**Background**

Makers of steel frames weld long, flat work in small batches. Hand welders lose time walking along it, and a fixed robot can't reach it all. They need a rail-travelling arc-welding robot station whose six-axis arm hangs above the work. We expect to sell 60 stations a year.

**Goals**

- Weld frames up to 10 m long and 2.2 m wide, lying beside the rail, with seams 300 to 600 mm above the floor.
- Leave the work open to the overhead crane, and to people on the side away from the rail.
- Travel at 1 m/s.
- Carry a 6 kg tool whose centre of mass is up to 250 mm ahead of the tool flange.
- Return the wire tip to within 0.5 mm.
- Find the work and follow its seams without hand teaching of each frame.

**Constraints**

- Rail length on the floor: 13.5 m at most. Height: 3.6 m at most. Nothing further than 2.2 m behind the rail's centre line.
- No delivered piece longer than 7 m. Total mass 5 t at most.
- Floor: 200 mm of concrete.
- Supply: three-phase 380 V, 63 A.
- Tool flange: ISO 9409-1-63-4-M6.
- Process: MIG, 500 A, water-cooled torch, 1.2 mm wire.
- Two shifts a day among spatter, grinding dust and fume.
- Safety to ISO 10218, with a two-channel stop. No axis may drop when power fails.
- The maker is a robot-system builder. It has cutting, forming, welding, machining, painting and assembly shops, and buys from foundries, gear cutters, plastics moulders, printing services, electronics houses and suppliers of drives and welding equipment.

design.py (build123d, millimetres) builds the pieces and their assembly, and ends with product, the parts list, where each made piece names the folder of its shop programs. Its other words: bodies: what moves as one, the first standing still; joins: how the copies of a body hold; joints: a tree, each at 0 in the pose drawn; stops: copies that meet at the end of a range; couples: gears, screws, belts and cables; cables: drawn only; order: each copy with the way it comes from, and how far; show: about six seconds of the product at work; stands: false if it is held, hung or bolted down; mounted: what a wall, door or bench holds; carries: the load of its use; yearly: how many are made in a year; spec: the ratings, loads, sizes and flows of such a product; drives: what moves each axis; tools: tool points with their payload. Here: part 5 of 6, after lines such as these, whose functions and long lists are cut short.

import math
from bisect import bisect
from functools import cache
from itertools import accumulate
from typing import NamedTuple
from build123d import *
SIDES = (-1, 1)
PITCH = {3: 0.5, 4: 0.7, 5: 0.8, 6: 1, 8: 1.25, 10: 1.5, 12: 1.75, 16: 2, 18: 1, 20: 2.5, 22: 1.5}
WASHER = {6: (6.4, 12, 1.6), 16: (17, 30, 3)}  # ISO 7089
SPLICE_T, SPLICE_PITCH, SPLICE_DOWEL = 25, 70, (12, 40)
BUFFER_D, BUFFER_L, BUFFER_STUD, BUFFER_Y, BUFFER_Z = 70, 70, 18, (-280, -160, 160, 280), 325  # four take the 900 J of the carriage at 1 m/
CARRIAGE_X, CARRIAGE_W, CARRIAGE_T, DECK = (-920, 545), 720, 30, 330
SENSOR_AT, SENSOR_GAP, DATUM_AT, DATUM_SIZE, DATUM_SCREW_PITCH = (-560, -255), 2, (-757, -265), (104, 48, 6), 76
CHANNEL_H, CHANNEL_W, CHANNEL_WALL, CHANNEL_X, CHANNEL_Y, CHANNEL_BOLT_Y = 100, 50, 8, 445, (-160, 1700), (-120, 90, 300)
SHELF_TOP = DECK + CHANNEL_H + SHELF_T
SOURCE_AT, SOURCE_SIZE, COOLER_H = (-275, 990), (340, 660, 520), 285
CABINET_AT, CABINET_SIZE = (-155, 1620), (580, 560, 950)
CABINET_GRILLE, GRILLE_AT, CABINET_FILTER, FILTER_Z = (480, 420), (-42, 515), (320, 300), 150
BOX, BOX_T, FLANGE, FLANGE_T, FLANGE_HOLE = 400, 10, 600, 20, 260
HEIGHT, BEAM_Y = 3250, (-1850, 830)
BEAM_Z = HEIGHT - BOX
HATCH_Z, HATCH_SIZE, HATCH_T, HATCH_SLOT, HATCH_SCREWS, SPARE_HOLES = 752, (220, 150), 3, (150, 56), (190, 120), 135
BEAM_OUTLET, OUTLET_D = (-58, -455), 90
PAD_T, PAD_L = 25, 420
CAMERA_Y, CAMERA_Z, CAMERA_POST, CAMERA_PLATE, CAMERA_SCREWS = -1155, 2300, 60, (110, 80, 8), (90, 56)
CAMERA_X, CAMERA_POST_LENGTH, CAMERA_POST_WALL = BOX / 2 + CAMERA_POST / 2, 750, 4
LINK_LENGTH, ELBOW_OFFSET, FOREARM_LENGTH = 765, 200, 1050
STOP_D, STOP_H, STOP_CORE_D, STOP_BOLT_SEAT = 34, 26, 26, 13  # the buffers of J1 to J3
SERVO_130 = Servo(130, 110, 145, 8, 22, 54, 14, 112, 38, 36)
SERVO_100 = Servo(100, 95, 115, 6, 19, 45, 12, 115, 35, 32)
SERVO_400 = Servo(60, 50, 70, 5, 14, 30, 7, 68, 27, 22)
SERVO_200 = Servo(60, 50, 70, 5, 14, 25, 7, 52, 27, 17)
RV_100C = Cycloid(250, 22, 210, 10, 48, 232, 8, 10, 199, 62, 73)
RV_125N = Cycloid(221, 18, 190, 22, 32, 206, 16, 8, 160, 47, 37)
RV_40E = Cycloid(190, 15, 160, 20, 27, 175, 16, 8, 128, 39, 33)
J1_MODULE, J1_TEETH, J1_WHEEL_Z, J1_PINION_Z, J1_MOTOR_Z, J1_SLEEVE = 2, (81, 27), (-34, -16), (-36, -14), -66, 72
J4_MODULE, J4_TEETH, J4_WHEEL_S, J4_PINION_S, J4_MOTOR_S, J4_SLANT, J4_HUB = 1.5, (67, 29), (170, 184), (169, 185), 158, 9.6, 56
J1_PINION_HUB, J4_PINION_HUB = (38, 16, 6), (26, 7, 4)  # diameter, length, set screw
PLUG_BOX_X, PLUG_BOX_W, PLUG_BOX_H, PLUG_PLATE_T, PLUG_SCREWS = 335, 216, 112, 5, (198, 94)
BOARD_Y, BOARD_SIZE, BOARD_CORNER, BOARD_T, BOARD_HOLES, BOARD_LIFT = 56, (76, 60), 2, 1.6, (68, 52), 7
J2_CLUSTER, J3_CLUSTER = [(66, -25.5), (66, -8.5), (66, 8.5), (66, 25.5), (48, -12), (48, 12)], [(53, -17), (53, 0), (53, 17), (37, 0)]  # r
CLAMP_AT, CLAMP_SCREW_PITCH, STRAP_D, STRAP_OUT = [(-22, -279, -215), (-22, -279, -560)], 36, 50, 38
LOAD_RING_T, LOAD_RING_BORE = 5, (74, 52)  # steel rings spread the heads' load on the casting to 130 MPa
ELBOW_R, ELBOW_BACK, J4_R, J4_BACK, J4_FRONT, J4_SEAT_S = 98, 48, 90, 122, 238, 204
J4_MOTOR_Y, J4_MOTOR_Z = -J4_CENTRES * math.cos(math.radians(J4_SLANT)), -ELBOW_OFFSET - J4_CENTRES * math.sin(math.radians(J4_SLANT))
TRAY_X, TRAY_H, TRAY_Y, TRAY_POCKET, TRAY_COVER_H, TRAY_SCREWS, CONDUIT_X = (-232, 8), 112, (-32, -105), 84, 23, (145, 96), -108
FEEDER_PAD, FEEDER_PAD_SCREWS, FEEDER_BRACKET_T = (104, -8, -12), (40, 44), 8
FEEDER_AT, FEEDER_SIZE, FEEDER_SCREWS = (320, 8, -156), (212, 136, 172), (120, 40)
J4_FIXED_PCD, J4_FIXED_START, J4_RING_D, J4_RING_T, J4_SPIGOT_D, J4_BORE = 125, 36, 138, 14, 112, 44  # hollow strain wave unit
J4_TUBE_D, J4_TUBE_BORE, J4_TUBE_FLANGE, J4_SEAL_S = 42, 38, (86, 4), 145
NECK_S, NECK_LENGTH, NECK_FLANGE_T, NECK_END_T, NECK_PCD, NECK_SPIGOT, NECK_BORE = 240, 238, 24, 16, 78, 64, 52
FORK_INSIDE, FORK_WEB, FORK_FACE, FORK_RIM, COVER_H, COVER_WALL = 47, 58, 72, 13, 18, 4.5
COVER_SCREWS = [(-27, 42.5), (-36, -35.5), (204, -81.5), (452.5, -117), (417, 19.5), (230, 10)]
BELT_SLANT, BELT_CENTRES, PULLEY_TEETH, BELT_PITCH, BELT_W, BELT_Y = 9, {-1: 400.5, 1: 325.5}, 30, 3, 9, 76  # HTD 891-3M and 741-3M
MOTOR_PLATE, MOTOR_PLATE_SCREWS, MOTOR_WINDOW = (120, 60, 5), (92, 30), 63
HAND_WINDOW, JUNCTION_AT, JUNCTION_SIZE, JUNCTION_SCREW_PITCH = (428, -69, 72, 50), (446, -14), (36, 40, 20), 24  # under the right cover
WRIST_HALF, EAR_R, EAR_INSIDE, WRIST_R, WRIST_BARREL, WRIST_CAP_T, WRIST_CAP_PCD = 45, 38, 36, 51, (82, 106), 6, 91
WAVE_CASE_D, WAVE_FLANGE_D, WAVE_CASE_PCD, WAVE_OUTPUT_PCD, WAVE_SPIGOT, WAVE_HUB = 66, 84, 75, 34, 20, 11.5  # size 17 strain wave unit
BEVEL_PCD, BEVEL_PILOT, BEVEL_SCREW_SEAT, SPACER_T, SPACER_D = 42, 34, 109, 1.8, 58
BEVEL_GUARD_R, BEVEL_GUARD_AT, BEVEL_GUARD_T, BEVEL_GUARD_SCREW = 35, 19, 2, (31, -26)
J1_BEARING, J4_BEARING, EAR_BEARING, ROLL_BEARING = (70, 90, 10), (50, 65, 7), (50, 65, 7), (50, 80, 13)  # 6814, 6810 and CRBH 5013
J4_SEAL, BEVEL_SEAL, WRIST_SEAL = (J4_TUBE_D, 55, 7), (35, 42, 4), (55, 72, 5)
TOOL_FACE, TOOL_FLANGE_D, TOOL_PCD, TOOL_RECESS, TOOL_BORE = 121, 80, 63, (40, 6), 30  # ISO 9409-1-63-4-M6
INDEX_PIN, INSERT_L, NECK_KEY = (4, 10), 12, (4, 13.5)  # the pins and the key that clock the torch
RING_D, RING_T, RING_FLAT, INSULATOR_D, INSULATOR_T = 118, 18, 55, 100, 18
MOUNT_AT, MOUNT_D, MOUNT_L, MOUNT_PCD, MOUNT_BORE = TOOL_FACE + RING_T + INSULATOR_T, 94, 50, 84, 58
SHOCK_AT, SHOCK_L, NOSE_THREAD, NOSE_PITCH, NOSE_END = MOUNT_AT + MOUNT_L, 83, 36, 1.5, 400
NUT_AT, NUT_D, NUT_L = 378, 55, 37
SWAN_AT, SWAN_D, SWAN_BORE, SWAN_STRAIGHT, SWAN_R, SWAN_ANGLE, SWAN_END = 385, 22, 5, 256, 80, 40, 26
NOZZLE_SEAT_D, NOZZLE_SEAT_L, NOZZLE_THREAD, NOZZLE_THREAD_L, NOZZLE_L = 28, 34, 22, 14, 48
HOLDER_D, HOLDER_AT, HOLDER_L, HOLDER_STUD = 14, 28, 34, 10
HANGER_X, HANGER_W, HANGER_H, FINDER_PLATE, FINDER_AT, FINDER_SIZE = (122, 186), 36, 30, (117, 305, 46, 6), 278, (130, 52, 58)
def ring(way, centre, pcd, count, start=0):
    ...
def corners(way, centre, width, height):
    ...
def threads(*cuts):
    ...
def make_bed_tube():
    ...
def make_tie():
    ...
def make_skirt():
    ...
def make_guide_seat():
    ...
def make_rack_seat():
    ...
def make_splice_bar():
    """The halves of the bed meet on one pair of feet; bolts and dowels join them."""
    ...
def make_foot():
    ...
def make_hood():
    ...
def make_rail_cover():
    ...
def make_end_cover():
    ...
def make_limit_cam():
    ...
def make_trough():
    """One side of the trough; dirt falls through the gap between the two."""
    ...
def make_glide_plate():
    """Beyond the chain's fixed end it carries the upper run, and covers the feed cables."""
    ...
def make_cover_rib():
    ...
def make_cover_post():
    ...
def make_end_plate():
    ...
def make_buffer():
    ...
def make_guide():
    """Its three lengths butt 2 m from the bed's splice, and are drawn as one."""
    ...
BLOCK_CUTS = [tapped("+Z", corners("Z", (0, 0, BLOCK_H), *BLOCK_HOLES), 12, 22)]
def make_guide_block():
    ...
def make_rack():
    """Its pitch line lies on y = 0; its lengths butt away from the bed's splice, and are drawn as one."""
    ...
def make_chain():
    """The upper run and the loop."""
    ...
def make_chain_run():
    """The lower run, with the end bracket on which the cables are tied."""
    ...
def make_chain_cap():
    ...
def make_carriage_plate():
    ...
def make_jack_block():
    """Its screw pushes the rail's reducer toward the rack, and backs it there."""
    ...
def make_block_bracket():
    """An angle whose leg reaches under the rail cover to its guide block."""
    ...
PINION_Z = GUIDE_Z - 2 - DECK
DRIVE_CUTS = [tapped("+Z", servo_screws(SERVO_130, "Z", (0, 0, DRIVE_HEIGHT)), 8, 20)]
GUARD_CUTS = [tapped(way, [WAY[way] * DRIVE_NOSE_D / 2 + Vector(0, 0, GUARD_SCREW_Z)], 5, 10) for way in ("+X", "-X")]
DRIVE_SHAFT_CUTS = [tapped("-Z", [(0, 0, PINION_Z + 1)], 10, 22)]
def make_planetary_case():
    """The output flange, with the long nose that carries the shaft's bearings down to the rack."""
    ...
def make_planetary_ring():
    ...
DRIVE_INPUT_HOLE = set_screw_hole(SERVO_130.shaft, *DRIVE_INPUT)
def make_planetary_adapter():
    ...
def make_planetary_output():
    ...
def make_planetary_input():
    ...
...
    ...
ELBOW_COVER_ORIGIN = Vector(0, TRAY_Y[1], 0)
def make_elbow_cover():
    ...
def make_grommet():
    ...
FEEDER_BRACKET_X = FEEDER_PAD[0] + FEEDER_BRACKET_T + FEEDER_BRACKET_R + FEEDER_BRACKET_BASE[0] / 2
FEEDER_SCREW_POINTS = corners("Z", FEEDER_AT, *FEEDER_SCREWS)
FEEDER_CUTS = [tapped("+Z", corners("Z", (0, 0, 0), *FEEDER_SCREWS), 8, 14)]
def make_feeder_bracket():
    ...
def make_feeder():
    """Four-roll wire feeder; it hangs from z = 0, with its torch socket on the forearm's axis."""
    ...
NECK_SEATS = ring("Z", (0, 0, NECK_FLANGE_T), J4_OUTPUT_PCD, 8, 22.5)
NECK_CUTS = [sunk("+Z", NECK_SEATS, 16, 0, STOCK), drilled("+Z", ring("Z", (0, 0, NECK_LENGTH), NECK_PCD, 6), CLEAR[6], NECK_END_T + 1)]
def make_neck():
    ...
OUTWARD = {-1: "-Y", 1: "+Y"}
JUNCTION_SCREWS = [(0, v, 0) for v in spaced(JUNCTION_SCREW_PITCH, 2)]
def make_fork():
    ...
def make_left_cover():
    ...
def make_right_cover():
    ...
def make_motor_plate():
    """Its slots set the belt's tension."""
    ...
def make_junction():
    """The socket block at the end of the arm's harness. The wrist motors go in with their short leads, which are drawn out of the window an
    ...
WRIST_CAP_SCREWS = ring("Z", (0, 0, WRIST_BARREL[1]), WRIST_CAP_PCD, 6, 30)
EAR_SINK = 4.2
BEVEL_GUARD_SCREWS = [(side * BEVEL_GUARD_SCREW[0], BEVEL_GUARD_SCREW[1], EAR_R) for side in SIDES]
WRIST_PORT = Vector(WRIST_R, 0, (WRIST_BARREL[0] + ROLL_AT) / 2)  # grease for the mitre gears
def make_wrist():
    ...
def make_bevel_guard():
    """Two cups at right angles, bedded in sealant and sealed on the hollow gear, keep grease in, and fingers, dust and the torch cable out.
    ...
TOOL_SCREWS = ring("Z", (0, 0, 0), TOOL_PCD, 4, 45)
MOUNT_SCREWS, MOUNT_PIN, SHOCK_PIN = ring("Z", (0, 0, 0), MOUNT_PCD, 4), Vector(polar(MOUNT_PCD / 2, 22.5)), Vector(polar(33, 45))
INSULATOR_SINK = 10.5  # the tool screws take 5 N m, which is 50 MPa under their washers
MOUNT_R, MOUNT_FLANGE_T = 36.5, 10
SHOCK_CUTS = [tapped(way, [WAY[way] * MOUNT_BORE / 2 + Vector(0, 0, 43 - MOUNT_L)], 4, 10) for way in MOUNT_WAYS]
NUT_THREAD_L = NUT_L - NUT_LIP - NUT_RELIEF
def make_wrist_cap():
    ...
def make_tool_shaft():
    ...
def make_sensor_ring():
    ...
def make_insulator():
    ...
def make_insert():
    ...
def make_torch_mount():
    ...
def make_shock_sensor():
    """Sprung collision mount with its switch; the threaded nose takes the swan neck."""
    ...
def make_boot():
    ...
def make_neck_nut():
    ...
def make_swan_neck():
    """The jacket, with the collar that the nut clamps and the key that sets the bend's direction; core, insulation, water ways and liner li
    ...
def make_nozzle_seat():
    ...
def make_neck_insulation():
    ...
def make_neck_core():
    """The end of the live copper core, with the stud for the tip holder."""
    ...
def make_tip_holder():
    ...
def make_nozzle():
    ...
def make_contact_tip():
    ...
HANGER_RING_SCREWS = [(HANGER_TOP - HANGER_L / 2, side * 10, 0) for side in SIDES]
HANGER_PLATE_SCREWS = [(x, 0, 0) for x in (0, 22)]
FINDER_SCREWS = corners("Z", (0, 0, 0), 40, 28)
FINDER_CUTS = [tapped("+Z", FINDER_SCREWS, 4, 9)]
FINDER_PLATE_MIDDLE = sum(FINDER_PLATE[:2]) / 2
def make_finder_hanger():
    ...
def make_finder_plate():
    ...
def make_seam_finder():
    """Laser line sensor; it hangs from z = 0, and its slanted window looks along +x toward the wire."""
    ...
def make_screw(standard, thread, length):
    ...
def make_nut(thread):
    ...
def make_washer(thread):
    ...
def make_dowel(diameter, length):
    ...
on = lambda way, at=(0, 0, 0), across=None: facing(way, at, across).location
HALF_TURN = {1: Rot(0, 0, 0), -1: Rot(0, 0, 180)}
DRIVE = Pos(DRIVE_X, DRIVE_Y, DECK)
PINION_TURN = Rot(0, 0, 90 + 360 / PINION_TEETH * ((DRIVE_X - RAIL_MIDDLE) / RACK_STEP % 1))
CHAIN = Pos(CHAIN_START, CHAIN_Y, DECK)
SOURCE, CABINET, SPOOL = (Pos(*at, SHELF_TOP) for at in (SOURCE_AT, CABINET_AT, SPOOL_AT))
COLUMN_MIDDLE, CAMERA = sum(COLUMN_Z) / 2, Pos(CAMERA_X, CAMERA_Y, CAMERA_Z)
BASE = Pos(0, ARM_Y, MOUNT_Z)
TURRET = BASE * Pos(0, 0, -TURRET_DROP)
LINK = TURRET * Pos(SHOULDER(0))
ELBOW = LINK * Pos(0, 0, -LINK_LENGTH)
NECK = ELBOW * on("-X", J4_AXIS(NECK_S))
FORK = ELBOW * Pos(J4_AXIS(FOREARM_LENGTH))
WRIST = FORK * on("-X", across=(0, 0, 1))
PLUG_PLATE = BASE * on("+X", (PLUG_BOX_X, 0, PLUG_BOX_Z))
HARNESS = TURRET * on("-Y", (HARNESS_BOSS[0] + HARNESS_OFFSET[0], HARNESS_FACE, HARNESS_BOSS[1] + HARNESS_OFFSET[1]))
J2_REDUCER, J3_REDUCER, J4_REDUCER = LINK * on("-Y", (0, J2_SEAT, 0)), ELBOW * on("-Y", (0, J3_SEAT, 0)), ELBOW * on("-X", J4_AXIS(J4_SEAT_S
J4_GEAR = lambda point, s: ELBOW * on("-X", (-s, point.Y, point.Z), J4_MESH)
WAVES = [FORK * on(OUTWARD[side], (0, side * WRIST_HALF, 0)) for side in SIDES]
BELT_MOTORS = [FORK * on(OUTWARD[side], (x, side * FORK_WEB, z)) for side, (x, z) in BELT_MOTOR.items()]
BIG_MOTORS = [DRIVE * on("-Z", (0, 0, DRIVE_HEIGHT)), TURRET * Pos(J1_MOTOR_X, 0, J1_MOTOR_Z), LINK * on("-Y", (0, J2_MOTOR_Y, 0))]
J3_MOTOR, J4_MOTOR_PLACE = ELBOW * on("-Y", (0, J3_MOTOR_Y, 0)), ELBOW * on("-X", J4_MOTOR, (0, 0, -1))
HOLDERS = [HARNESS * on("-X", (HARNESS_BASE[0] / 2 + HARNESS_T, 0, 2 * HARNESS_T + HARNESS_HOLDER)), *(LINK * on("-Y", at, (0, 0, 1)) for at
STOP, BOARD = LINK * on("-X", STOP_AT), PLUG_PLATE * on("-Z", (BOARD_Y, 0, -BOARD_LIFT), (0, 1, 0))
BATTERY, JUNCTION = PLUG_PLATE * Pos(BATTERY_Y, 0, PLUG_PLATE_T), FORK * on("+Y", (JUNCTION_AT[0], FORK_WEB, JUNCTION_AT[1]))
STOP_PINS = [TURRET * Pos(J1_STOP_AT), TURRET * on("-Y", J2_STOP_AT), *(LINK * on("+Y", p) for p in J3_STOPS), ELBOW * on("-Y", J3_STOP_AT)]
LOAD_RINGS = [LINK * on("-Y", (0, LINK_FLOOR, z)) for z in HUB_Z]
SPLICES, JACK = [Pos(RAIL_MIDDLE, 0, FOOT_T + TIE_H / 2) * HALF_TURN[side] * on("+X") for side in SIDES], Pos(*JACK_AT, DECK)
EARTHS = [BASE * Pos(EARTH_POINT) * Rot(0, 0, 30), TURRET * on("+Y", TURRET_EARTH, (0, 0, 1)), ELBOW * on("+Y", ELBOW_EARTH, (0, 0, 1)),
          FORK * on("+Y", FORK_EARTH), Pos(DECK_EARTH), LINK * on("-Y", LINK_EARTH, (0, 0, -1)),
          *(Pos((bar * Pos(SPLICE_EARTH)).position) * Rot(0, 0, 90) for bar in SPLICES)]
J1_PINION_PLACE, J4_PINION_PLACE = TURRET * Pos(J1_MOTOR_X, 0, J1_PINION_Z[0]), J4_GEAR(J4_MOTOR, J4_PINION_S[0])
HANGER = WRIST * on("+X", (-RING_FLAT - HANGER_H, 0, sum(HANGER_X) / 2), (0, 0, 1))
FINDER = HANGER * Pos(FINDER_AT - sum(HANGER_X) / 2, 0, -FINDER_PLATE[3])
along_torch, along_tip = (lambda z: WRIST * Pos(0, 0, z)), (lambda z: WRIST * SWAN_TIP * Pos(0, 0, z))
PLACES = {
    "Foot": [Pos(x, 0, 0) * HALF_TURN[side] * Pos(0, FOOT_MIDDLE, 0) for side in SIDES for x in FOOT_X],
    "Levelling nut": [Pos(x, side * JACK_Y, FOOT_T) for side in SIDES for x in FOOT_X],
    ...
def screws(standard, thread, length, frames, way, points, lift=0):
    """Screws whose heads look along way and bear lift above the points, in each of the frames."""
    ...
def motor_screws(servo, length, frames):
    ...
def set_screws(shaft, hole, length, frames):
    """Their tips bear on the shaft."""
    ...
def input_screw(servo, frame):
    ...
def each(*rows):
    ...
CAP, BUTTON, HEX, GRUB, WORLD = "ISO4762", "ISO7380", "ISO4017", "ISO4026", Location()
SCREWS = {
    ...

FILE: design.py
    "Large set screw": each(set_screws(SERVO_130.shaft, DRIVE_INPUT_HOLE, 8, BIG_MOTORS[0]),
                            set_screws(SERVO_130.shaft, hub_screw_hole(SERVO_130.shaft, J1_PINION_HUB), 8, J1_PINION_PLACE)),
    "Small set screw": each(set_screws(SERVO_400.shaft, hub_screw_hole(SERVO_400.shaft, J4_PINION_HUB), 5, J4_PINION_PLACE),
                            set_screws(SERVO_200.shaft, PULLEY_SCREW, 5, PLACES["Pulley"])),
    "J2 input screw": input_screw(SERVO_130, BIG_MOTORS[2]),
    "J3 input screw": input_screw(SERVO_100, J3_MOTOR),
    "Earth screw": screws(CAP, 5, 10, EARTHS, "+Z", [(0, 0, LUG_T)]),
    "J1 case screw": screws(CAP, 10, 40, TURRET, "+Z", case_screws(RV_100C, "Z", (0, 0, RV_100C.flange_t))),
    "J2 case screw": screws(CAP, 8, 35, J2_REDUCER, "+Z", case_screws(RV_125N, "Z", (0, 0, RV_125N.flange_t))),
    "J3 case screw": screws(CAP, 8, 30, J3_REDUCER, "+Z", case_screws(RV_40E, "Z", (0, 0, RV_40E.flange_t))),
    "J2 link screw": screws(CAP, 10, 40, LINK, "-Y", hub_screws(0, J2_CLUSTER), LOAD_RING_T),
    "J3 link screw": screws(CAP, 8, 40, LINK, "-Y", hub_screws(-LINK_LENGTH, J3_CLUSTER), LOAD_RING_T),
    "Stop bolt": screws(CAP, 12, 35, STOP_PINS, "+Z", [(0, 0, STOP_BOLT_SEAT)]),
    "Hub plug": screws(GRUB, 10, 12, LINK, "-Y", HUB_PLUGS.points),
    "Harness screw": screws(CAP, 6, 16, TURRET, "-Y", HARNESS_SCREWS, HARNESS_T),
    "Holder bolt": screws(CAP, 6, 20, HOLDERS[0], "+Z", [(side * CLAMP_SCREW_PITCH / 2, 0, 8) for side in SIDES]),
    "Holder screw": screws(CAP, 6, 16, HOLDERS[1:], "+Z", [(side * CLAMP_SCREW_PITCH / 2, 0, 8) for side in SIDES]),
    "Stop screw": screws(CAP, 6, 16, STOP, "+Z", STOP_SCREWS, WASHER[6][2] - STOP_SINK),
    "J3 motor screw": motor_screws(SERVO_100, 20, J3_MOTOR),
    "J4 motor screw": motor_screws(SERVO_400, 16, J4_MOTOR_PLACE),
    "J4 case screw": screws(CAP, 6, 25, ELBOW, "-X", ring("X", J4_AXIS(J4_SEAT_S), J4_FIXED_PCD, 6, J4_FIXED_START), J4_RING_T),
    "J4 output screw": screws(CAP, 6, 20, J4_REDUCER, "+Z", J4_FLANGE_SCREWS, J4_TUBE_TOP),
    "Elbow cover screw": screws(CAP, 5, 25, ELBOW, "-Y", TRAY_SCREW_POINTS, TRAY_COVER_H - 10),
    "Feeder bracket screw": screws(CAP, 8, 20, ELBOW, "+X", FEEDER_PAD_POINTS, FEEDER_BRACKET_T),
    "Feeder screw": screws(CAP, 8, 20, ELBOW, "+Z", FEEDER_SCREW_POINTS, FEEDER_BRACKET_T),
    "Neck screw": screws(CAP, 6, 35, NECK, "+Z", NECK_SEATS),
    "Fork screw": screws(CAP, 6, 30, NECK, "-Z", NECK_CUTS[1].points, NECK_END_T),
    "Wrist motor screw": motor_screws(SERVO_200, 12, BELT_MOTORS),
    "Motor plate screw": screws(CAP, 4, 16, BELT_MOTORS, "+Z", corners("Z", (0, 0, MOTOR_PLATE[2]), *MOTOR_PLATE_SCREWS)),
    "Wrist case screw": screws(CAP, 4, 16, WAVES, "+Z", ring("Z", (0, 0, WAVE_SEAT + 6), WAVE_CASE_PCD, 6)),
    "Wrist output screw": screws(CAP, 4, 12, WAVES[0], "-Z", WAVE_CUTS[0].points, WRIST_HALF - EAR_INSIDE - EAR_SINK),
    "Side bevel screw": screws(CAP, 4, 20, WAVES[1], "-Z", WAVE_CUTS[0].points, WRIST_HALF - SIDE_BEVEL_SEAT),
    "Junction screw": screws(CAP, 4, 30, JUNCTION, "+Z", JUNCTION_SCREWS, JUNCTION_SIZE[2]),
    "Side cover screw": each(*(screws(CAP, 4, 16, FORK, OUTWARD[side], [(x, side * FORK_FACE, z) for x, z in COVER_SCREWS], COVER_H - 10) for side in SIDES)),
    "Wrist cap screw": screws(CAP, 4, 12, WRIST, "+Z", WRIST_CAP_SCREWS, WRIST_CAP_T),
    "Hollow bevel screw": screws(CAP, 4, 25, WRIST, "+Z", BEVEL_SCREWS, BEVEL_SCREW_SEAT),
    "Wrist plug": screws(GRUB, 5, 8, WRIST, "+X", [WRIST_PORT]),
    "Bevel guard screw": screws(CAP, 3, 25, WRIST, "-Z", BEVEL_GUARD_SCREWS, EAR_R - BEVEL_GUARD_AT),
    "Tool screw": screws(CAP, 6, 35, WRIST, "+Z", TOOL_SCREWS, MOUNT_AT - INSULATOR_SINK + WASHER[6][2]),
    "Mount screw": screws(CAP, 5, 20, WRIST, "+Z", MOUNT_SCREWS, MOUNT_AT + MOUNT_FLANGE_T),
    "Shock sensor screw": each(*(screws(BUTTON, 4, 16, along_torch(SHOCK_AT), cut.way, cut.points, MOUNT_R - MOUNT_BORE / 2) for cut in SHOCK_CUTS)),
    "Hanger screw": screws(CAP, 5, 20, HANGER, "-Z", HANGER_RING_SCREWS, -20),
    "Finder plate screw": screws(CAP, 6, 16, HANGER, "-Z", HANGER_PLATE_SCREWS, FINDER_PLATE[3]),
    "Finder screw": screws(CAP, 4, 12, FINDER, "+Z", FINDER_SCREWS, FINDER_PLATE[3]),
}


def screwed(name):
    *size, places = SCREWS[name]
    return [place * make_screw(*size) for place in places]


def copies(name, *numbers):
    """The names of a piece's copies: all of them, or those of the given numbers."""
    count = len(SCREWS[name][3] if name in SCREWS else PLACES.get(name, [0]))
    return [f"{name}-{k}" for k in numbers or range(1, count + 1)]


def named(*items):
    """Copies, from pieces' names (all their copies), single copies and lists of copies."""
    return [copy for item in items for copy in (item if isinstance(item, list) else [item] if item.rpartition("-")[2].isdigit() else copies(item))]


def span(name, first, last):
    return copies(name, *range(first, last + 1))


if __name__ == "__main__":
    assembly = Compound(children=[
        *[at * make_foot() for at in PLACES["Foot"]],  # Foot
        *[at * make_bed_tube() for at in PLACES["Bed tube"]],  # Bed tube
        *[at * make_skirt() for at in PLACES["Skirt"]],  # Skirt
        *[at * make_tie() for at in PLACES["Tie"]],  # Tie
        *[at * make_splice_bar() for at in PLACES["Splice bar"]],  # Splice bar
        *[at * make_dowel(*SPLICE_DOWEL) for at in PLACES["Splice dowel"]],  # Splice dowel
        *[at * make_nut(12) for at in PLACES["Splice nut"]],  # Splice nut
        *[at * make_guide_seat() for at in PLACES["Guide seat"]],  # Guide seat
        *[at * make_rack_seat() for at in PLACES["Rack seat"]],  # Rack seat
        *[at * make_cover_post() for at in PLACES["Cover post"]],  # Cover post
        *[at * make_trough() for at in PLACES["Trough"]],  # Trough
        *[at * make_glide_plate() for at in PLACES["Glide plate"]],  # Glide plate
        *[at * make_end_plate() for at in PLACES["End plate"]],  # End plate
        *[at * make_buffer() for at in PLACES["Buffer"]],  # Buffer
        *[at * make_guide() for at in PLACES["Guide"]],  # Guide
        *[at * make_rack() for at in PLACES["Rack"]],  # Rack
        *[at * make_rail_cover() for at in PLACES["Rail cover"]],  # Rail cover
        *[at * make_end_cover() for at in PLACES["End cover"]],  # End cover
        *[at * make_cover_rib() for at in PLACES["Cover rib"]],  # Cover rib
        *[at * make_limit_cam() for at in PLACES["Limit cam"]],  # Limit cam
        *[at * make_nut(20) for at in PLACES["Levelling nut"]],  # Levelling nut
        *[at * make_hood() for at in PLACES["Hood"]],  # Hood
        *[at * make_guide_block() for at in PLACES["Guide block"]],  # Guide block
        *[at * make_block_bracket() for at in PLACES["Block bracket"]],  # Block bracket
        Pos(0, 0, DECK - CARRIAGE_T) * make_carriage_plate(),  # Carriage plate-1
        DRIVE * make_planetary_case(),  # Rail reducer flange-1
        DRIVE * make_planetary_ring(),  # Rail reducer ring-1
        DRIVE * make_planetary_adapter(),  # Rail reducer adapter-1
        DRIVE * PINION_TURN * make_planetary_output(),  # Rail reducer output-1
        BIG_MOTORS[0] * make_planetary_input(),  # Rail reducer input-1
        DRIVE * PINION_TURN * Pos(0, 0, PINION_Z) * make_rail_pinion(),  # Rail pinion-1
        DRIVE * on("-Z", (0, 0, PINION_Z)) * make_pinion_washer(),  # Pinion washer-1
        DRIVE * make_pinion_guard(),  # Pinion guard-1
        JACK * make_jack_block(),  # Jack block-1
        *[at * make_stator(SERVO_130) for at in BIG_MOTORS],  # Large stator
        *[at * make_rotor(SERVO_130) for at in BIG_MOTORS],  # Large rotor
        *[at * make_brake(SERVO_130) for at in BIG_MOTORS],  # Large brake
        *[at * make_encoder(SERVO_130) for at in BIG_MOTORS],  # Large encoder
        Pos(*SENSOR_AT, DECK) * make_travel_sensor(),  # Travel sensor-1
        Pos(*SENSOR_AT, DECK) * make_sensor_nut(),  # Travel sensor nut-1
        Pos(*DATUM_AT, DECK) * make_datum_plate(),  # Datum plate-1
        CHAIN * make_chain(),  # Energy chain-1
        CHAIN * make_chain_run(),  # Chain lower run-1
        *[at * make_chain_cap() for at in PLACES["Chain cap"]],  # Chain cap
        Pos(-CHANNEL_X, 0, DECK) * make_left_shelf_arm(),  # Left shelf arm-1
        Pos(CHANNEL_X, 0, DECK) * Rot(0, 0, 180) * make_right_shelf_arm(),  # Right shelf arm-1
        on("-Z", (0, SHELF_MIDDLE, SHELF_TOP)) * make_shelf(),  # Shelf-1
        SOURCE * make_power_source(),  # Power source-1
        SOURCE * Pos(1 - SOURCE_SIZE[0] / 2, 0, 0) * make_source_panel(),  # Source panel-1
        SOURCE * Pos(SOURCE_SIZE[0] / 2 - 1, 0, 0) * make_outlet_panel(),  # Outlet panel-1
        SOURCE * Pos(25, -SOURCE_SIZE[1] / 2, 100) * make_coolant_tank(),  # Coolant tank-1
        SPOOL * make_wire_spool(),  # Wire spool-1
        CABINET * make_cabinet(),  # Cabinet-1
        CABINET * Pos(GRILLE_AT[0], -CABINET_SIZE[1] / 2, GRILLE_AT[1]) * make_cabinet_grille(),  # Cabinet grille-1
        CABINET * Pos(0, CABINET_SIZE[1] / 2, FILTER_Z) * HALF_TURN[-1] * make_cabinet_filter(),  # Cabinet filter-1
        *[at * make_column_flange() for at in PLACES["Column flange"]],  # Column flange
        *[at * make_column_face() for at in PLACES["Column face"]],  # Column face
        *[at * make_column_side() for at in PLACES["Column side"]],  # Column side
        *[at * make_diaphragm() for at in PLACES["Diaphragm"]],  # Diaphragm
        *[at * make_gusset() for at in PLACES["Gusset"]],  # Gusset
        *[at * make_hatch() for at in PLACES["Hatch"]],  # Hatch
        PLACES["Hatch"][1] * make_edge_trim(*HATCH_SLOT, HATCH_T),  # Hatch trim-1
        Pos(*BEAM_OUTLET, BEAM_Z) * make_edge_trim(OUTLET_D, OUTLET_D, BOX_T),  # Outlet trim-1
        *[at * make_washer(16) for at in PLACES["Flange washer"]],  # Flange washer
        on("-Z", (0, 0, BEAM_Z)) * make_beam_flange(),  # Beam flange-1
        Pos(0, BEAM_MIDDLE, BEAM_Z) * make_beam_floor(),  # Beam floor-1
        Pos(0, BEAM_MIDDLE, HEIGHT - BOX_T) * make_beam_top(),  # Beam top-1
        *[at * make_beam_side() for at in PLACES["Beam side"]],  # Beam side
        *[at * make_beam_cap() for at in PLACES["Beam cap"]],  # Beam cap
        BASE * on("-Z", (0, 0, PAD_T)) * make_arm_pad(),  # Arm pad-1
        CAMERA * Pos(0, 0, CAMERA_PLATE[2] + CAMERA_POST_LENGTH / 2) * make_camera_post(),  # Camera post-1
        CAMERA * Pos(0, 0, CAMERA_PLATE[2] + CAMERA_POST_LENGTH) * make_post_cap(),  # Post cap-1
        CAMERA * make_camera_plate(),  # Camera plate-1
        CAMERA * make_camera(),  # Camera-1
        BASE * make_base(),  # Base-1
        *[at * make_dowel(8, 30) for at in PLACES["Base dowel"]],  # Base dowel
        BASE * Pos(0, 0, BASE_TOP) * make_cable_tube(),  # Cable tube-1
        *[at * make_earth_lug() for at in EARTHS],  # Earth lug
        PLUG_PLATE * make_plug_plate(),  # Plug plate-1
        *[at * make_socket() for at in PLACES["Socket"]],  # Socket
        *[at * make_standoff() for at in PLACES["Standoff"]],  # Standoff
        BOARD * make_board(),  # Brake board-1
        BATTERY * make_battery_box(),  # Battery box-1
        TURRET * make_turret(),  # Turret-1
        TURRET * make_rv_case(RV_100C),  # J1 case-1
        TURRET * make_rv_carrier(RV_100C),  # J1 carrier-1
        TURRET * make_j1_sleeve(),  # J1 sun gear-1
        TURRET * Pos(0, 0, -5) * make_o_ring(RV_100C.case_d - 4, 2.5),  # J1 O-ring-1
        TURRET * Pos(0, 0, J1_WHEEL_Z[0]) * make_j1_wheel(),  # J1 wheel-1
        J1_PINION_PLACE * make_j1_pinion(),  # J1 pinion-1

        TURRET * Pos(0, 0, J1_SEAL_TOP) * make_race(J1_BEARING, False),  # J1 inner ring-1
        TURRET * Pos(0, 0, J1_SEAL_TOP) * make_race(J1_BEARING, True, grip=0),  # J1 outer ring-1
        TURRET * Pos(0, 0, J1_SEAL_TOP - J1_SEAL[2] - 1) * make_lip_seal(*J1_SEAL),  # J1 seal-1
        HARNESS * make_harness_bracket(),  # Harness bracket-1
        *[at * make_hose_holder() for at in HOLDERS],  # Hose holder
        *[at * make_hose_strap() for at in HOLDERS],  # Hose strap
        *[at * make_nut(6) for at in PLACES["Holder nut"]],  # Holder nut
        J2_REDUCER * make_rv_case(RV_125N),  # J2 case-1
        J2_REDUCER * make_rv_carrier(RV_125N),  # J2 carrier-1
        BIG_MOTORS[2] * make_j2_input(),  # J2 input gear-1
        J2_REDUCER * Pos(0, 0, -5) * make_o_ring(RV_125N.case_d - 4, 2.5),  # J2 O-ring-1
        LINK * make_link(),  # Main link-1
        STOP * make_stop_pad(),  # Stop pad-1
        *[at * make_stop_core() for at in STOP_PINS],  # Stop core
        *[at * make_stop_buffer() for at in STOP_PINS],  # Stop buffer
        LOAD_RINGS[0] * make_j2_load_ring(),  # J2 load ring-1
        LOAD_RINGS[1] * make_j3_load_ring(),  # J3 load ring-1
        *[at * make_washer(6) for at in PLACES["Washer"]],  # Washer
        J3_REDUCER * make_rv_case(RV_40E),  # J3 case-1
        J3_REDUCER * make_rv_carrier(RV_40E),  # J3 carrier-1
        J3_MOTOR * make_j3_input(),  # J3 input gear-1
        J3_REDUCER * Pos(0, 0, -5) * make_o_ring(RV_40E.case_d - 4, 2.5),  # J3 O-ring-1
        J3_MOTOR * make_stator(SERVO_100),  # J3 stator-1
        J3_MOTOR * make_rotor(SERVO_100),  # J3 rotor-1
        J3_MOTOR * make_brake(SERVO_100),  # J3 brake-1
        J3_MOTOR * make_encoder(SERVO_100),  # J3 encoder-1
        ELBOW * make_elbow(),  # Elbow housing-1
        ELBOW * Pos(ELBOW_COVER_ORIGIN) * make_elbow_cover(),  # Elbow cover-1
        ELBOW * on("-Y", (CONDUIT_X, TRAY_Y[1] - TRAY_COVER_H, J4_MOTOR_Z)) * make_grommet(),  # Grommet-1
        J4_MOTOR_PLACE * make_stator(SERVO_400),  # J4 stator-1
        J4_GEAR(J4_MOTOR, J4_MOTOR_S) * make_rotor(SERVO_400),  # J4 rotor-1
        J4_MOTOR_PLACE * make_brake(SERVO_400),  # J4 brake-1
        J4_MOTOR_PLACE * make_encoder(SERVO_400),  # J4 encoder-1
        J4_PINION_PLACE * make_j4_pinion(),  # J4 pinion-1
        J4_GEAR(J4_AXIS(0), J4_WHEEL_S[0]) * make_j4_wheel(),  # J4 wheel-1
        J4_REDUCER * make_j4_spline(),  # J4 circular spline-1
        J4_REDUCER * make_j4_flexspline(),  # J4 flexspline-1
        J4_REDUCER * make_j4_plate(),  # J4 output plate-1
        J4_REDUCER * make_j4_tube(),  # J4 guard tube-1
        ELBOW * on("-X", J4_AXIS(J4_SEAL_S - J4_SEAL[2])) * make_lip_seal(*J4_SEAL),  # J4 seal-1
        J4_GEAR(J4_AXIS(0), J4_SEAT_S) * make_j4_generator(),  # J4 wave generator-1
        ELBOW * on("+X", J4_AXIS(J4_GEAR_FLOOR)) * make_race(J4_BEARING, False),  # J4 inner ring-1
        ELBOW * on("+X", J4_AXIS(J4_GEAR_FLOOR)) * make_race(J4_BEARING, True, grip=0),  # J4 outer ring-1
        ELBOW * Pos(FEEDER_BRACKET_X, 0, FEEDER_AT[2]) * make_feeder_bracket(),  # Feeder bracket-1
        ELBOW * Pos(FEEDER_AT) * make_feeder(),  # Wire feeder-1
        NECK * make_neck(),  # Forearm neck-1
        FORK * make_fork(),  # Forearm fork-1
        FORK * Pos(0, -FORK_FACE, 0) * make_left_cover(),  # Left cover-1
        FORK * Pos(0, FORK_FACE, 0) * make_right_cover(),  # Right cover-1
        *[at * make_motor_plate() for at in BELT_MOTORS],  # Motor plate
        JUNCTION * make_junction(),  # Wrist junction-1
        *[at * make_stator(SERVO_200) for at in BELT_MOTORS],  # Wrist stator
        *[at * make_rotor(SERVO_200) for at in BELT_MOTORS],  # Wrist rotor
        *[at * make_brake(SERVO_200) for at in BELT_MOTORS],  # Wrist brake
        *[at * make_encoder(SERVO_200) for at in BELT_MOTORS],  # Wrist encoder
        *[at * make_pulley() for at in PLACES["Pulley"]],  # Pulley
        FORK * Pos(0, -BELT_Y, 0) * Rot(0, BELT_SLANT, 0) * on("-Y") * make_belt(-1),  # J5 belt-1
        FORK * Pos(0, BELT_Y, 0) * Rot(0, BELT_SLANT, 0) * on("+Y") * make_belt(1),  # J6 belt-1
        WAVES[0] * make_wave_case(),  # J5 circular spline-1
        WAVES[0] * make_wave_cup(),  # J5 flexspline-1
        WAVES[0] * make_wave_generator(),  # J5 wave generator-1
        WAVES[1] * make_wave_case(),  # J6 circular spline-1
        WAVES[1] * make_wave_cup(),  # J6 flexspline-1
        WAVES[1] * make_wave_generator(),  # J6 wave generator-1
        WRIST * make_wrist(),  # Wrist body-1
        FORK * on("+Y") * make_side_bevel(),  # Side bevel-1
        FORK * on("-Y", (0, WRIST_HALF, 0)) * make_race(EAR_BEARING, False),  # Ear inner ring-1
        FORK * on("-Y", (0, WRIST_HALF, 0)) * make_race(EAR_BEARING, True),  # Ear outer ring-1
        WRIST * make_hollow_bevel(),  # Hollow bevel-1
        WRIST * make_bevel_guard(),  # Bevel guard-1
        along_torch(BEVEL_GUARD_AT + 1) * make_lip_seal(*BEVEL_SEAL),  # Bevel seal-1
        along_torch(BEVEL_END) * make_bevel_spacer(),  # Bevel spacer-1
        *[at * make_dowel(*INDEX_PIN) for at in PLACES["Index pin"]],  # Index pin
        along_torch(ROLL_AT) * make_race(ROLL_BEARING, False),  # J6 inner ring-1
        along_torch(ROLL_AT) * make_race(ROLL_BEARING, True),  # J6 outer ring-1
        along_torch(WRIST_BARREL[1]) * make_wrist_cap(),  # Wrist cap-1
        along_torch(WRIST_BARREL[1] + 1) * make_lip_seal(*WRIST_SEAL),  # J6 seal-1
        WRIST * make_tool_shaft(),  # Tool flange-1
        WRIST * Pos(TOOL_PCD / 2, 0, TOOL_FACE - 7) * make_dowel(6, 32),  # Tool dowel-1
        along_torch(TOOL_FACE) * make_sensor_ring(),  # Sensor ring-1
        along_torch(TOOL_FACE + RING_T) * make_insulator(),  # Insulator-1
        *[at * make_insert() for at in PLACES["Insert"]],  # Insert
        along_torch(MOUNT_AT) * make_torch_mount(),  # Torch mount-1
        along_torch(SHOCK_AT) * make_shock_sensor(),  # Shock sensor-1
        along_torch(SHOCK_AT + SHOCK_L) * make_boot(),  # Boot-1
        along_torch(NUT_AT) * make_neck_nut(),  # Neck nut-1
        along_torch(SWAN_AT) * make_swan_neck(),  # Swan neck-1
        along_tip(0) * make_nozzle_seat(),  # Nozzle seat-1
        along_tip(0) * make_neck_insulation(),  # Neck insulation-1
        along_tip(0) * make_neck_core(),  # Neck core-1
        along_tip(HOLDER_AT) * make_tip_holder(),  # Tip holder-1
        along_tip(HOLDER_AT + HOLDER_L) * make_contact_tip(),  # Contact tip-1
        along_tip(NOZZLE_SEAT_L) * make_nozzle(),  # Gas nozzle-1
        HANGER * make_finder_hanger(),  # Finder hanger-1
        FINDER * Pos(FINDER_PLATE_MIDDLE - FINDER_AT, 0, 0) * make_finder_plate(),  # Finder plate-1
        FINDER * make_seam_finder(),  # Seam finder-1
        *screwed("Splice bolt"),  # Splice bolt
        *screwed("Levelling screw"),  # Levelling screw
        *screwed("Hood screw"),  # Hood screw
        *screwed("Guide screw"),  # Guide screw
        *screwed("Rack screw"),  # Rack screw
        *screwed("Cover screw"),  # Cover screw
        *screwed("Cam screw"),  # Cam screw
        *screwed("Block screw"),  # Block screw
        *screwed("Bracket screw"),  # Bracket screw
        *screwed("Drive screw"),  # Drive screw
        *screwed("Jack block screw"),  # Jack block screw
        *screwed("Jack screw"),  # Jack screw
        *screwed("Pinion screw"),  # Pinion screw
        *screwed("Pinion guard screw"),  # Pinion guard screw
        *screwed("Datum screw"),  # Datum screw
        *screwed("Chain screw"),  # Chain screw
        *screwed("Shelf bolt"),  # Shelf bolt
        *screwed("Equipment screw"),  # Equipment screw
        *screwed("Column bolt"),  # Column bolt
        *screwed("Beam bolt"),  # Beam bolt
        *screwed("Hatch screw"),  # Hatch screw
        *screwed("Camera screw"),  # Camera screw
        *screwed("Arm bolt"),  # Arm bolt
        *screwed("Base screw"),  # Base screw
        *screwed("Tube screw"),  # Tube screw
        *screwed("Plug plate screw"),  # Plug plate screw
        *screwed("Socket screw"),  # Socket screw
        *screwed("Board screw"),  # Board screw
        *screwed("Grease plug"),  # Grease plug
        *screwed("Blanking screw"),  # Blanking screw
        *screwed("Large motor screw"),  # Large motor screw
        *screwed("Large set screw"),  # Large set screw
        *screwed("Small set screw"),  # Small set screw
        *screwed("J2 input screw"),  # J2 input screw
        *screwed("J3 input screw"),  # J3 input screw
        *screwed("Earth screw"),  # Earth screw
        *screwed("J1 case screw"),  # J1 case screw
        *screwed("J2 case screw"),  # J2 case screw
        *screwed("J3 case screw"),  # J3 case screw
        *screwed("J2 link screw"),  # J2 link screw
        *screwed("J3 link screw"),  # J3 link screw
        *screwed("Stop bolt"),  # Stop bolt
        *screwed("Hub plug"),  # Hub plug
        *screwed("Harness screw"),  # Harness screw
        *screwed("Holder bolt"),  # Holder bolt
        *screwed("Holder screw"),  # Holder screw
        *screwed("Stop screw"),  # Stop screw
        *screwed("J3 motor screw"),  # J3 motor screw
        *screwed("J4 motor screw"),  # J4 motor screw
        *screwed("J4 case screw"),  # J4 case screw
        *screwed("J4 output screw"),  # J4 output screw
        *screwed("Elbow cover screw"),  # Elbow cover screw
        *screwed("Feeder bracket screw"),  # Feeder bracket screw
        *screwed("Feeder screw"),  # Feeder screw
        *screwed("Neck screw"),  # Neck screw
        *screwed("Fork screw"),  # Fork screw
        *screwed("Wrist motor screw"),  # Wrist motor screw
        *screwed("Motor plate screw"),  # Motor plate screw
        *screwed("Wrist case screw"),  # Wrist case screw
        *screwed("Wrist output screw"),  # Wrist output screw
        *screwed("Side bevel screw"),  # Side bevel screw
        *screwed("Junction screw"),  # Junction screw
        *screwed("Side cover screw"),  # Side cover screw
        *screwed("Wrist cap screw"),  # Wrist cap screw
        *screwed("Hollow bevel screw"),  # Hollow bevel screw
        *screwed("Wrist plug"),  # Wrist plug
        *screwed("Bevel guard screw"),  # Bevel guard screw
        *screwed("Tool screw"),  # Tool screw
        *screwed("Mount screw"),  # Mount screw
        *screwed("Shock sensor screw"),  # Shock sensor screw
        *screwed("Hanger screw"),  # Hanger screw
        *screwed("Finder plate screw"),  # Finder plate screw
        *screwed("Finder screw"),  # Finder screw
    ])


# ---------------------------------------------------------------- the product

ORANGE, BLUE, YELLOW, GREY, BLACK = "#f0481c paint", "#2f6a9c paint", "#f4a812 paint", "#4f585b paint", "#1c1c1e paint"
S235, IRON, A356, AL6061, GEAR_STEEL = "mild steel S235", "ductile iron", "aluminium A356", "aluminium 6061-T6", "case-hardening steel 16MnCr5"


def made(material, finish, *names):
    return {name: {"folder": name.lower().replace(" ", "_"), "material": material, "finish": finish} for name in names}


def unit(name, parts):
    """The parts of one bought unit: (material, finish, grams, and its tapped holes)."""
    return {part: {"bought": name, "material": material, "finish": finish, "grams": grams, **({"threads": threads(*cuts)} if cuts else {})}
            for part, (material, finish, grams, *cuts) in parts.items()}


def servo_unit(name, servo, rating, grams):
    shares = {"stator": (0.56, BLACK), "rotor": (0.22, "steel"), "brake": (0.18, BLACK), "encoder": (0.04, "black plastic")}
    return unit(f"AC servo motor {rating}, with shaft seal, thermal protector, 24 V brake and absolute encoder",
                {f"{name} {part}": ("steel", finish, round(grams * share), *[centre_hole(servo)] * (part == "rotor"))
                 for part, (share, finish) in shares.items()})


def cycloid_unit(joint, name, rv, gear, *grams):
    return unit(f"cycloidal reducer {name}", {f"{joint} case": ("steel", ORANGE, grams[0]), f"{joint} carrier": ("steel", "steel", grams[1], CARRIER_CUTS[rv]),
                                               f"{joint} {gear}": ("steel", "steel", grams[2]), f"{joint} O-ring": ("rubber NBR", "black rubber", 4)})


def wave_unit(joint, ratio):
    return unit(f"strain wave reducer size 17, {ratio}:1, sealed, with output bearing",
                {f"{joint} circular spline": ("steel", "steel", 280), f"{joint} flexspline": ("steel", "steel", 140, *WAVE_CUTS),
                 f"{joint} wave generator": ("steel", "steel", 80)})


def bearing_unit(joint, name, grams):
    return unit(name, {f"{joint} inner ring": ("steel", "steel", grams // 2), f"{joint} outer ring": ("steel", "steel", grams // 2)})


def thread(male, d, pitch, start, end):
    return {"threads": [{"male": male, "d": d, "pitch": pitch, "from": [0, 0, start], "to": [0, 0, end]}]}


PIECES = {
    **made(S235, GREY, "Foot", "Bed tube", "Skirt", "Tie", "Splice bar", "Guide seat", "Rack seat", "Cover post", "Trough", "Glide plate", "End plate"),
    **made(S235, YELLOW, "Rail cover", "End cover", "Cover rib", "Hood"),
    **made(S235, "#6b665e paint", "Block bracket"),
    **made(S235, BLUE, "Carriage plate", "Left shelf arm", "Right shelf arm", "Shelf", "Column flange", "Column face", "Column side", "Diaphragm", "Gusset",
           "Hatch", "Beam flange", "Beam floor", "Beam top", "Beam side", "Beam cap",
           "Arm pad", "Camera post", "Camera plate"),
    **made(S235, BLACK, "Plug plate", "Harness bracket", "Feeder bracket", "Jack block"),
    **made(S235, "zinc steel", "Motor plate", "Pinion washer", "Limit cam", "Datum plate"),
    **made(GEAR_STEEL, "steel", "Rail pinion", "J1 wheel", "J1 pinion", "J4 wheel", "J4 pinion"),
    **made("alloy steel 42CrMo4", "blackened steel", "Tool flange"),
    **made("steel C45", "blackened steel", "Cable tube", "J4 guard tube"),
    **made("steel C45", ORANGE, "J2 load ring", "J3 load ring"),
    **made("steel C45", "steel", "Bevel spacer"),
    **made(IRON, ORANGE, "Base", "Turret"),
    **made(A356, ORANGE, "Main link", "Elbow housing", "Elbow cover", "Forearm neck", "Forearm fork", "Left cover", "Right cover"),
    **made(AL6061, "#1a1a1c anodised aluminium", "Wrist body", "Wrist cap", "Finder hanger", "Finder plate"),
    **made(AL6061, "aluminium", "Sensor ring", "Torch mount", "J4 output plate"),
    **made(AL6061, "#b5202a anodised aluminium", "Neck nut"),
    **made("phenolic laminate", "black plastic", "Insulator"),
    **made("acetal (POM)", "black plastic", "Stop pad"),
    **made("PA12", "black plastic", "Pinion guard", "Bevel guard"),
    **made("copper", "nickel", "Gas nozzle"),
    **made("brass C360", "brass", "Tip holder"),
    **made("FR4", "green plastic", "Brake board"),
    **{name: {"bought": f"{standard} M{size}x{length}"} for name, (standard, size, length, _) in SCREWS.items()},
    "Levelling nut": {"bought": "ISO4032 M20"}, "Flange washer": {"bought": "ISO7089 M16"}, "Splice nut": {"bought": "ISO4032 M12"},
    "Holder nut": {"bought": "ISO4032 M6"}, "Washer": {"bought": "ISO7089 M6"}, "Base dowel": {"bought": "ISO2338 8x30"},
    "Tool dowel": {"bought": "ISO2338 6x32"}, "Index pin": {"bought": "ISO2338 {}x{}".format(*INDEX_PIN)},
    "Splice dowel": {"bought": "ISO2338 {}x{}".format(*SPLICE_DOWEL)},
    "Standoff": {"bought": f"STANDOFF M3x{BOARD_LIFT + PLUG_PLATE_T}"},
    **unit("profile rail guide size 45, 12 m, with three flange blocks, their scrapers and oil cartridges",
           {"Guide": ("steel", "steel", 125000), "Guide block": ("steel", "steel", 2790, *BLOCK_CUTS)}),
    **unit("toothed rack module 3, 29 x 29, 5 x 1998 and 2 x 999, induction hardened and ground", {"Rack": ("steel", "blackened steel", 69600)}),
    **unit("cellular polyurethane buffer 70 x 70 with M12 stud", {"Buffer": ("TPU", "black rubber", 200)}),
    **unit("planetary reducer 10:1, frame 115, long output, slotted flange",
           {"Rail reducer flange": ("steel", BLACK, 4200, *GUARD_CUTS), "Rail reducer ring": ("steel", "#9a9484 paint", 1500),
            "Rail reducer adapter": ("aluminium", BLACK, 1500, *DRIVE_CUTS),
                                                              "Rail reducer output": ("steel", "steel", 2900, *DRIVE_SHAFT_CUTS),
                                                              "Rail reducer input": ("steel", "steel", 400, DRIVE_INPUT_HOLE)}),
    **servo_unit("Large", SERVO_130, "130 frame, 400 V 3 kW 9.55 N m", 10500), **servo_unit("J3", SERVO_100, "100 frame, 400 V 1.5 kW 4.9 N m", 6000),
    **servo_unit("J4", SERVO_400, "60 frame, 230 V 400 W 1.27 N m", 1600), **servo_unit("Wrist", SERVO_200, "60 frame, 230 V 200 W 0.64 N m", 1200),
    **cycloid_unit("J1", "of the RV-100C class, hollow, 980 N m, 36.75:1", RV_100C, "sun gear", 4100, 14300, 1000),
    **cycloid_unit("J2", "of the RV-125N class, 1225 N m, 121:1", RV_125N, "input gear", 4900, 8600, 400),
    **cycloid_unit("J3", "of the RV-40E class, 412 N m, 105:1", RV_40E, "input gear", 3600, 5300, 290),
    **unit("hollow strain wave reducer size 32, 30:1, with sealed crossed roller bearing",
           {"J4 circular spline": ("steel", "steel", 1400), "J4 flexspline": ("steel", "steel", 600, *J4_FLANGE_CUTS),
            "J4 wave generator": ("steel", "steel", 900)}),
    **wave_unit("J5", 80), **wave_unit("J6", 50),
    **bearing_unit("J1", "ball bearing 6814 C3", 140), **bearing_unit("J4", "ball bearing 6810-2RS C3", 52),  # their thin inner rings swell on the journals
    **bearing_unit("Ear", "ball bearing 6810-2RS", 52),
    **bearing_unit("J6", "crossed roller bearing CRBH 5013", 290),
    **unit("shaft seal 60 x 82 x 8", {"J1 seal": ("rubber NBR", "black rubber", 25)}),
    **unit("shaft seal 55 x 72 x 5", {"J6 seal": ("rubber NBR", "black rubber", 10)}),
    **unit("shaft seal 42 x 55 x 7", {"J4 seal": ("rubber NBR", "black rubber", 9)}),
    **unit("shaft seal 35 x 42 x 4", {"Bevel seal": ("rubber NBR", "black rubber", 3)}),
    **unit("polyurethane stop buffer 34 x 26 on a steel core", {"Stop core": ("steel", ORANGE, 55), "Stop buffer": ("TPU", "#e8481c plastic", 11)}),
    **unit("threaded insert M5, M8 outside, 12 long", {"Insert": ("steel", "zinc steel", 3)}),
    **unit("encoder backup box 3.6 V, primary cells, with fuse and blocking diode", {"Battery box": ("ABS", "black plastic", 70)}),
    **unit("socket block with six keyed plugs, 400 V 10 A", {"Wrist junction": ("PA6-GF30", "black plastic", 35)}),
    **unit("timing pulley HTD 30-3M-09", {"Pulley": ("aluminium", "aluminium", 16, PULLEY_SCREW)}),
    **unit("timing belt HTD 891-3M-09", {"J5 belt": ("rubber CR", "black rubber", 20)}),
    **unit("timing belt HTD 741-3M-09", {"J6 belt": ("rubber CR", "black rubber", 17)}),
    **unit("mitre gear module 2, 30 teeth, hardened and ground, matched, short hub", {"Side bevel": ("steel", "steel", 275)}),
    **unit("mitre gear module 2, 30 teeth, hardened and ground, matched, hollow hub", {"Hollow bevel": ("steel", "steel", 600, *HOLLOW_BEVEL_CUTS)}),
    **unit("inductive sensor M18, flush, 5 mm, normally closed, 24 V", {"Travel sensor": ("brass", "nickel", 70), "Travel sensor nut": ("brass", "nickel", 8)}),
    **unit("spool case with braked hub and 15 kg of 1.2 wire", {"Wire spool": ("steel", BLACK, 19000, *SPOOL_CUTS)}),
    **unit("edge trim for 3 mm sheet", {"Hatch trim": ("rubber EPDM", "black rubber", 18)}),
    **unit("grommet for a hole of 90 in 10 mm plate", {"Outlet trim": ("rubber EPDM", "black rubber", 20)}),
    **unit("gliding energy chain 74 x 52, pitch 72, R 162, 91 links, with end brackets",
           {"Energy chain": ("PA6-GF30", "black plastic", 4400), "Chain lower run": ("PA6-GF30", "black plastic", 5300),
            "Chain cap": ("PA6", "#f2a02a plastic", 2)}),
    **unit("MIG power source 500 A with water cooler",
           {"Power source": ("steel", BLACK, 66000, *COOLER_CUTS), "Source panel": ("steel", "#33508a paint", 3000),
            "Outlet panel": ("steel", "#33508a paint", 3000), "Coolant tank": ("HDPE", "white plastic", 400)}),
    **unit("control cabinet for seven axes, 380 V, with breakers, 24 V 20 A power supply, and a brake relay and release button for each axis",
           {"Cabinet": ("steel", "#62656a paint", 90000, *CABINET_CUTS), "Cabinet grille": ("ABS", "black plastic", 900),
            "Cabinet filter": ("ABS", "black plastic", 450)}),
    **unit("3D camera for 1.5 to 3 m, 24 V", {"Camera": ("aluminium", "#3a3a3c paint", 3500, *CAMERA_CUTS)}),
    **unit("ring terminal M5 with toothed lock washer", {"Earth lug": ("copper", "nickel", 2)}),
    **unit("tube plug 60 x 60", {"Post cap": ("LDPE", "black plastic", 18)}),
    **unit("heavy-duty connector size 10B, with inserts and hood", {"Socket": ("aluminium", "#8c8c88 paint", 330)}),
    **unit("hose holder with strap, 50", {"Hose holder": ("PA6", "black plastic", 10), "Hose strap": ("PA6", "white plastic", 4)}),
    **unit("cable grommet 33 for a hole of 42", {"Grommet": ("rubber EPDM", "black rubber", 9)}),
    **unit("robot wire feeder, four rolls, with gas valve, 24 V", {"Wire feeder": ("steel", "#2c2e2e paint", 6000, *FEEDER_CUTS)}),
    **unit("torch collision sensor, 500 A", {"Shock sensor": ("aluminium", "aluminium", 1050, *SHOCK_CUTS), "Boot": ("rubber EPDM", "black rubber", 80)}),
    **unit("water-cooled swan neck 500 A, insulated, with liner",
           {"Swan neck": ("stainless steel 304", "steel", 720), "Nozzle seat": ("brass", "brass", 115), "Neck insulation": ("PTFE", "white plastic", 10),
            "Neck core": ("copper", "copper", 40)}),
    **unit("contact tip M6 for 1.2 wire", {"Contact tip": ("copper", "copper", 9)}),
    **unit("laser seam finder, 24 V", {"Seam finder": ("aluminium", BLACK, 550, *FINDER_CUTS)}),
}
PIECES["Buffer"] |= thread(True, 12, PITCH[12], 0, -BUFFER_STUD)
PIECES["Insert"] |= thread(True, 8, PITCH[8], 0, -INSERT_L)
PIECES["Insert"]["threads"] += thread(False, 5, PITCH[5], 0, -INSERT_L)["threads"]
PIECES["Travel sensor"] |= thread(True, 18, PITCH[18], 42, SENSOR_FACE)
PIECES["Travel sensor nut"] |= thread(False, 18, PITCH[18], 0, 4)
PIECES["Nozzle seat"] |= thread(True, NOZZLE_THREAD, PITCH[NOZZLE_THREAD], NOZZLE_SEAT_L, NOZZLE_SEAT_L + NOZZLE_THREAD_L)
PIECES["Neck core"] |= thread(True, 10, PITCH[10], HOLDER_AT, HOLDER_AT + HOLDER_STUD)
PIECES["Contact tip"] |= thread(True, 6, PITCH[6], 0, -7)
PIECES["Neck nut"] |= thread(False, NOSE_THREAD, NOSE_PITCH, 0, NUT_THREAD_L)
PIECES["Shock sensor"]["threads"] += thread(True, NOSE_THREAD, NOSE_PITCH, NUT_AT - SHOCK_AT - 2, NOSE_END - SHOCK_AT)["threads"]
for name in ("J2 case screw", "J3 case screw", "J2 link screw", "J3 link screw", "Neck screw", "Blanking screw", "Stop bolt"):
    PIECES[name]["finish"] = "#c93612 paint"  # painted over with the arm
for name in ("Column bolt", "Beam bolt", "Flange washer", "Arm bolt", "Bracket screw", "Elbow cover screw", "Hatch screw", "Hood screw", "Cover screw"):
    PIECES[name]["finish"] = "blackened steel"

motor = lambda size, k=1, parts=("stator", "brake", "encoder"): [f"{size} {part}-{k}" for part in parts]
earth = lambda k: [f"Earth lug-{k}", f"Earth screw-{k}"]
stop_pin = lambda k: [f"Stop core-{k}", f"Stop buffer-{k}"]
whole_motor = lambda size, k=1: motor(size, k) + [f"{size} rotor-{k}"]
SWAN_NECK = named("Swan neck", "Nozzle seat", "Neck insulation", "Neck core")
COLUMN = named("Column flange", "Column face", "Column side", copies("Diaphragm", 1, 2), span("Gusset", 1, 32))
BEAM = named("Beam flange", "Beam floor", "Beam top", "Beam side", "Beam cap", "Diaphragm-3", span("Gusset", 33, 40), "Arm pad", "Camera post", "Camera plate")

BODIES = {
    "bed": named("Foot"),
    "carriage": named("Guide block", "Block bracket", "Block screw", "Carriage plate", "Bracket screw", "Rail reducer flange", "Rail reducer ring",
                      "Rail reducer adapter", "Drive screw", motor("Large"),
                      span("Large motor screw", 1, 4), "Travel sensor", "Travel sensor nut", "Pinion guard", "Pinion guard screw", "Datum plate", "Datum screw",
                      "Jack block", "Jack block screw", "Jack screw", "Energy chain", "Chain cap", span("Chain screw", 1, 2),
                      "Left shelf arm", "Right shelf arm", "Shelf", "Shelf bolt", "Power source", "Outlet panel",
                      "Source panel", "Coolant tank", "Cabinet", "Cabinet grille", "Cabinet filter", "Wire spool", "Equipment screw", COLUMN, BEAM,
                      "Column bolt", "Beam bolt", "Flange washer", "Hatch", "Hatch trim", "Outlet trim", "Hatch screw", "Post cap", "Camera", "Camera screw",
                      "Base", earth(1), earth(5), "Base dowel", "Arm bolt",
                      "Base screw", "J1 carrier", "Cable tube", "Tube screw", "Plug plate", "Plug plate screw", "Socket", "Socket screw", "Standoff",
                      "Brake board", "Board screw", "Battery box", span("Blanking screw", 1, 2)),
    "rail pinion": named("Rail reducer output", "Rail pinion", "Pinion washer", "Pinion screw"),
    "rail rotor": named("Large rotor-1", "Rail reducer input", "Large set screw-1"),
    "turret": named("Turret", "J1 case", "J1 O-ring", "J1 case screw", "J1 outer ring", "J1 seal", motor("Large", 2), motor("Large", 3),
                    span("Large motor screw", 5, 12), "J2 case", "J2 O-ring", "J2 case screw",
                    "Harness bracket", "Harness screw", "Hose holder-1", "Hose strap-1", "Holder bolt", "Holder nut", span("Blanking screw", 3, 4),
                    span("Grease plug", 1, 4), earth(2), stop_pin(1), stop_pin(2), span("Stop bolt", 1, 2)),
    "J1 input": named("J1 sun gear", "J1 wheel", "J1 inner ring"),
    "J1 rotor": named("Large rotor-2", "J1 pinion", "Large set screw-2"),
    "main link": named("Main link", "J2 carrier", "J3 carrier", "J2 link screw", "J3 link screw", "Hub plug", "Stop pad", "Stop screw", span("Washer", 1, 2),
                       span("Hose holder", 2, 3), span("Hose strap", 2, 3), "Holder screw", "J2 load ring", "J3 load ring", earth(6),
                       stop_pin(3), stop_pin(4), span("Stop bolt", 3, 4)),
    "J2 rotor": named("Large rotor-3", "J2 input gear", "J2 input screw"),
    "elbow": named("Elbow housing", "J3 case", "J3 O-ring", "J3 case screw", motor("J3"), "J3 motor screw", motor("J4"), "J4 motor screw", "J4 circular spline",
                   "J4 case screw", "J4 outer ring", "J4 seal", "Elbow cover",
                   "Elbow cover screw", "Grommet", stop_pin(5), "Stop bolt-5", span("Grease plug", 5, 8), earth(3), "Feeder bracket", "Feeder bracket screw",
                   "Wire feeder", "Feeder screw"),
    "J3 rotor": named("J3 rotor", "J3 input gear", "J3 input screw"),
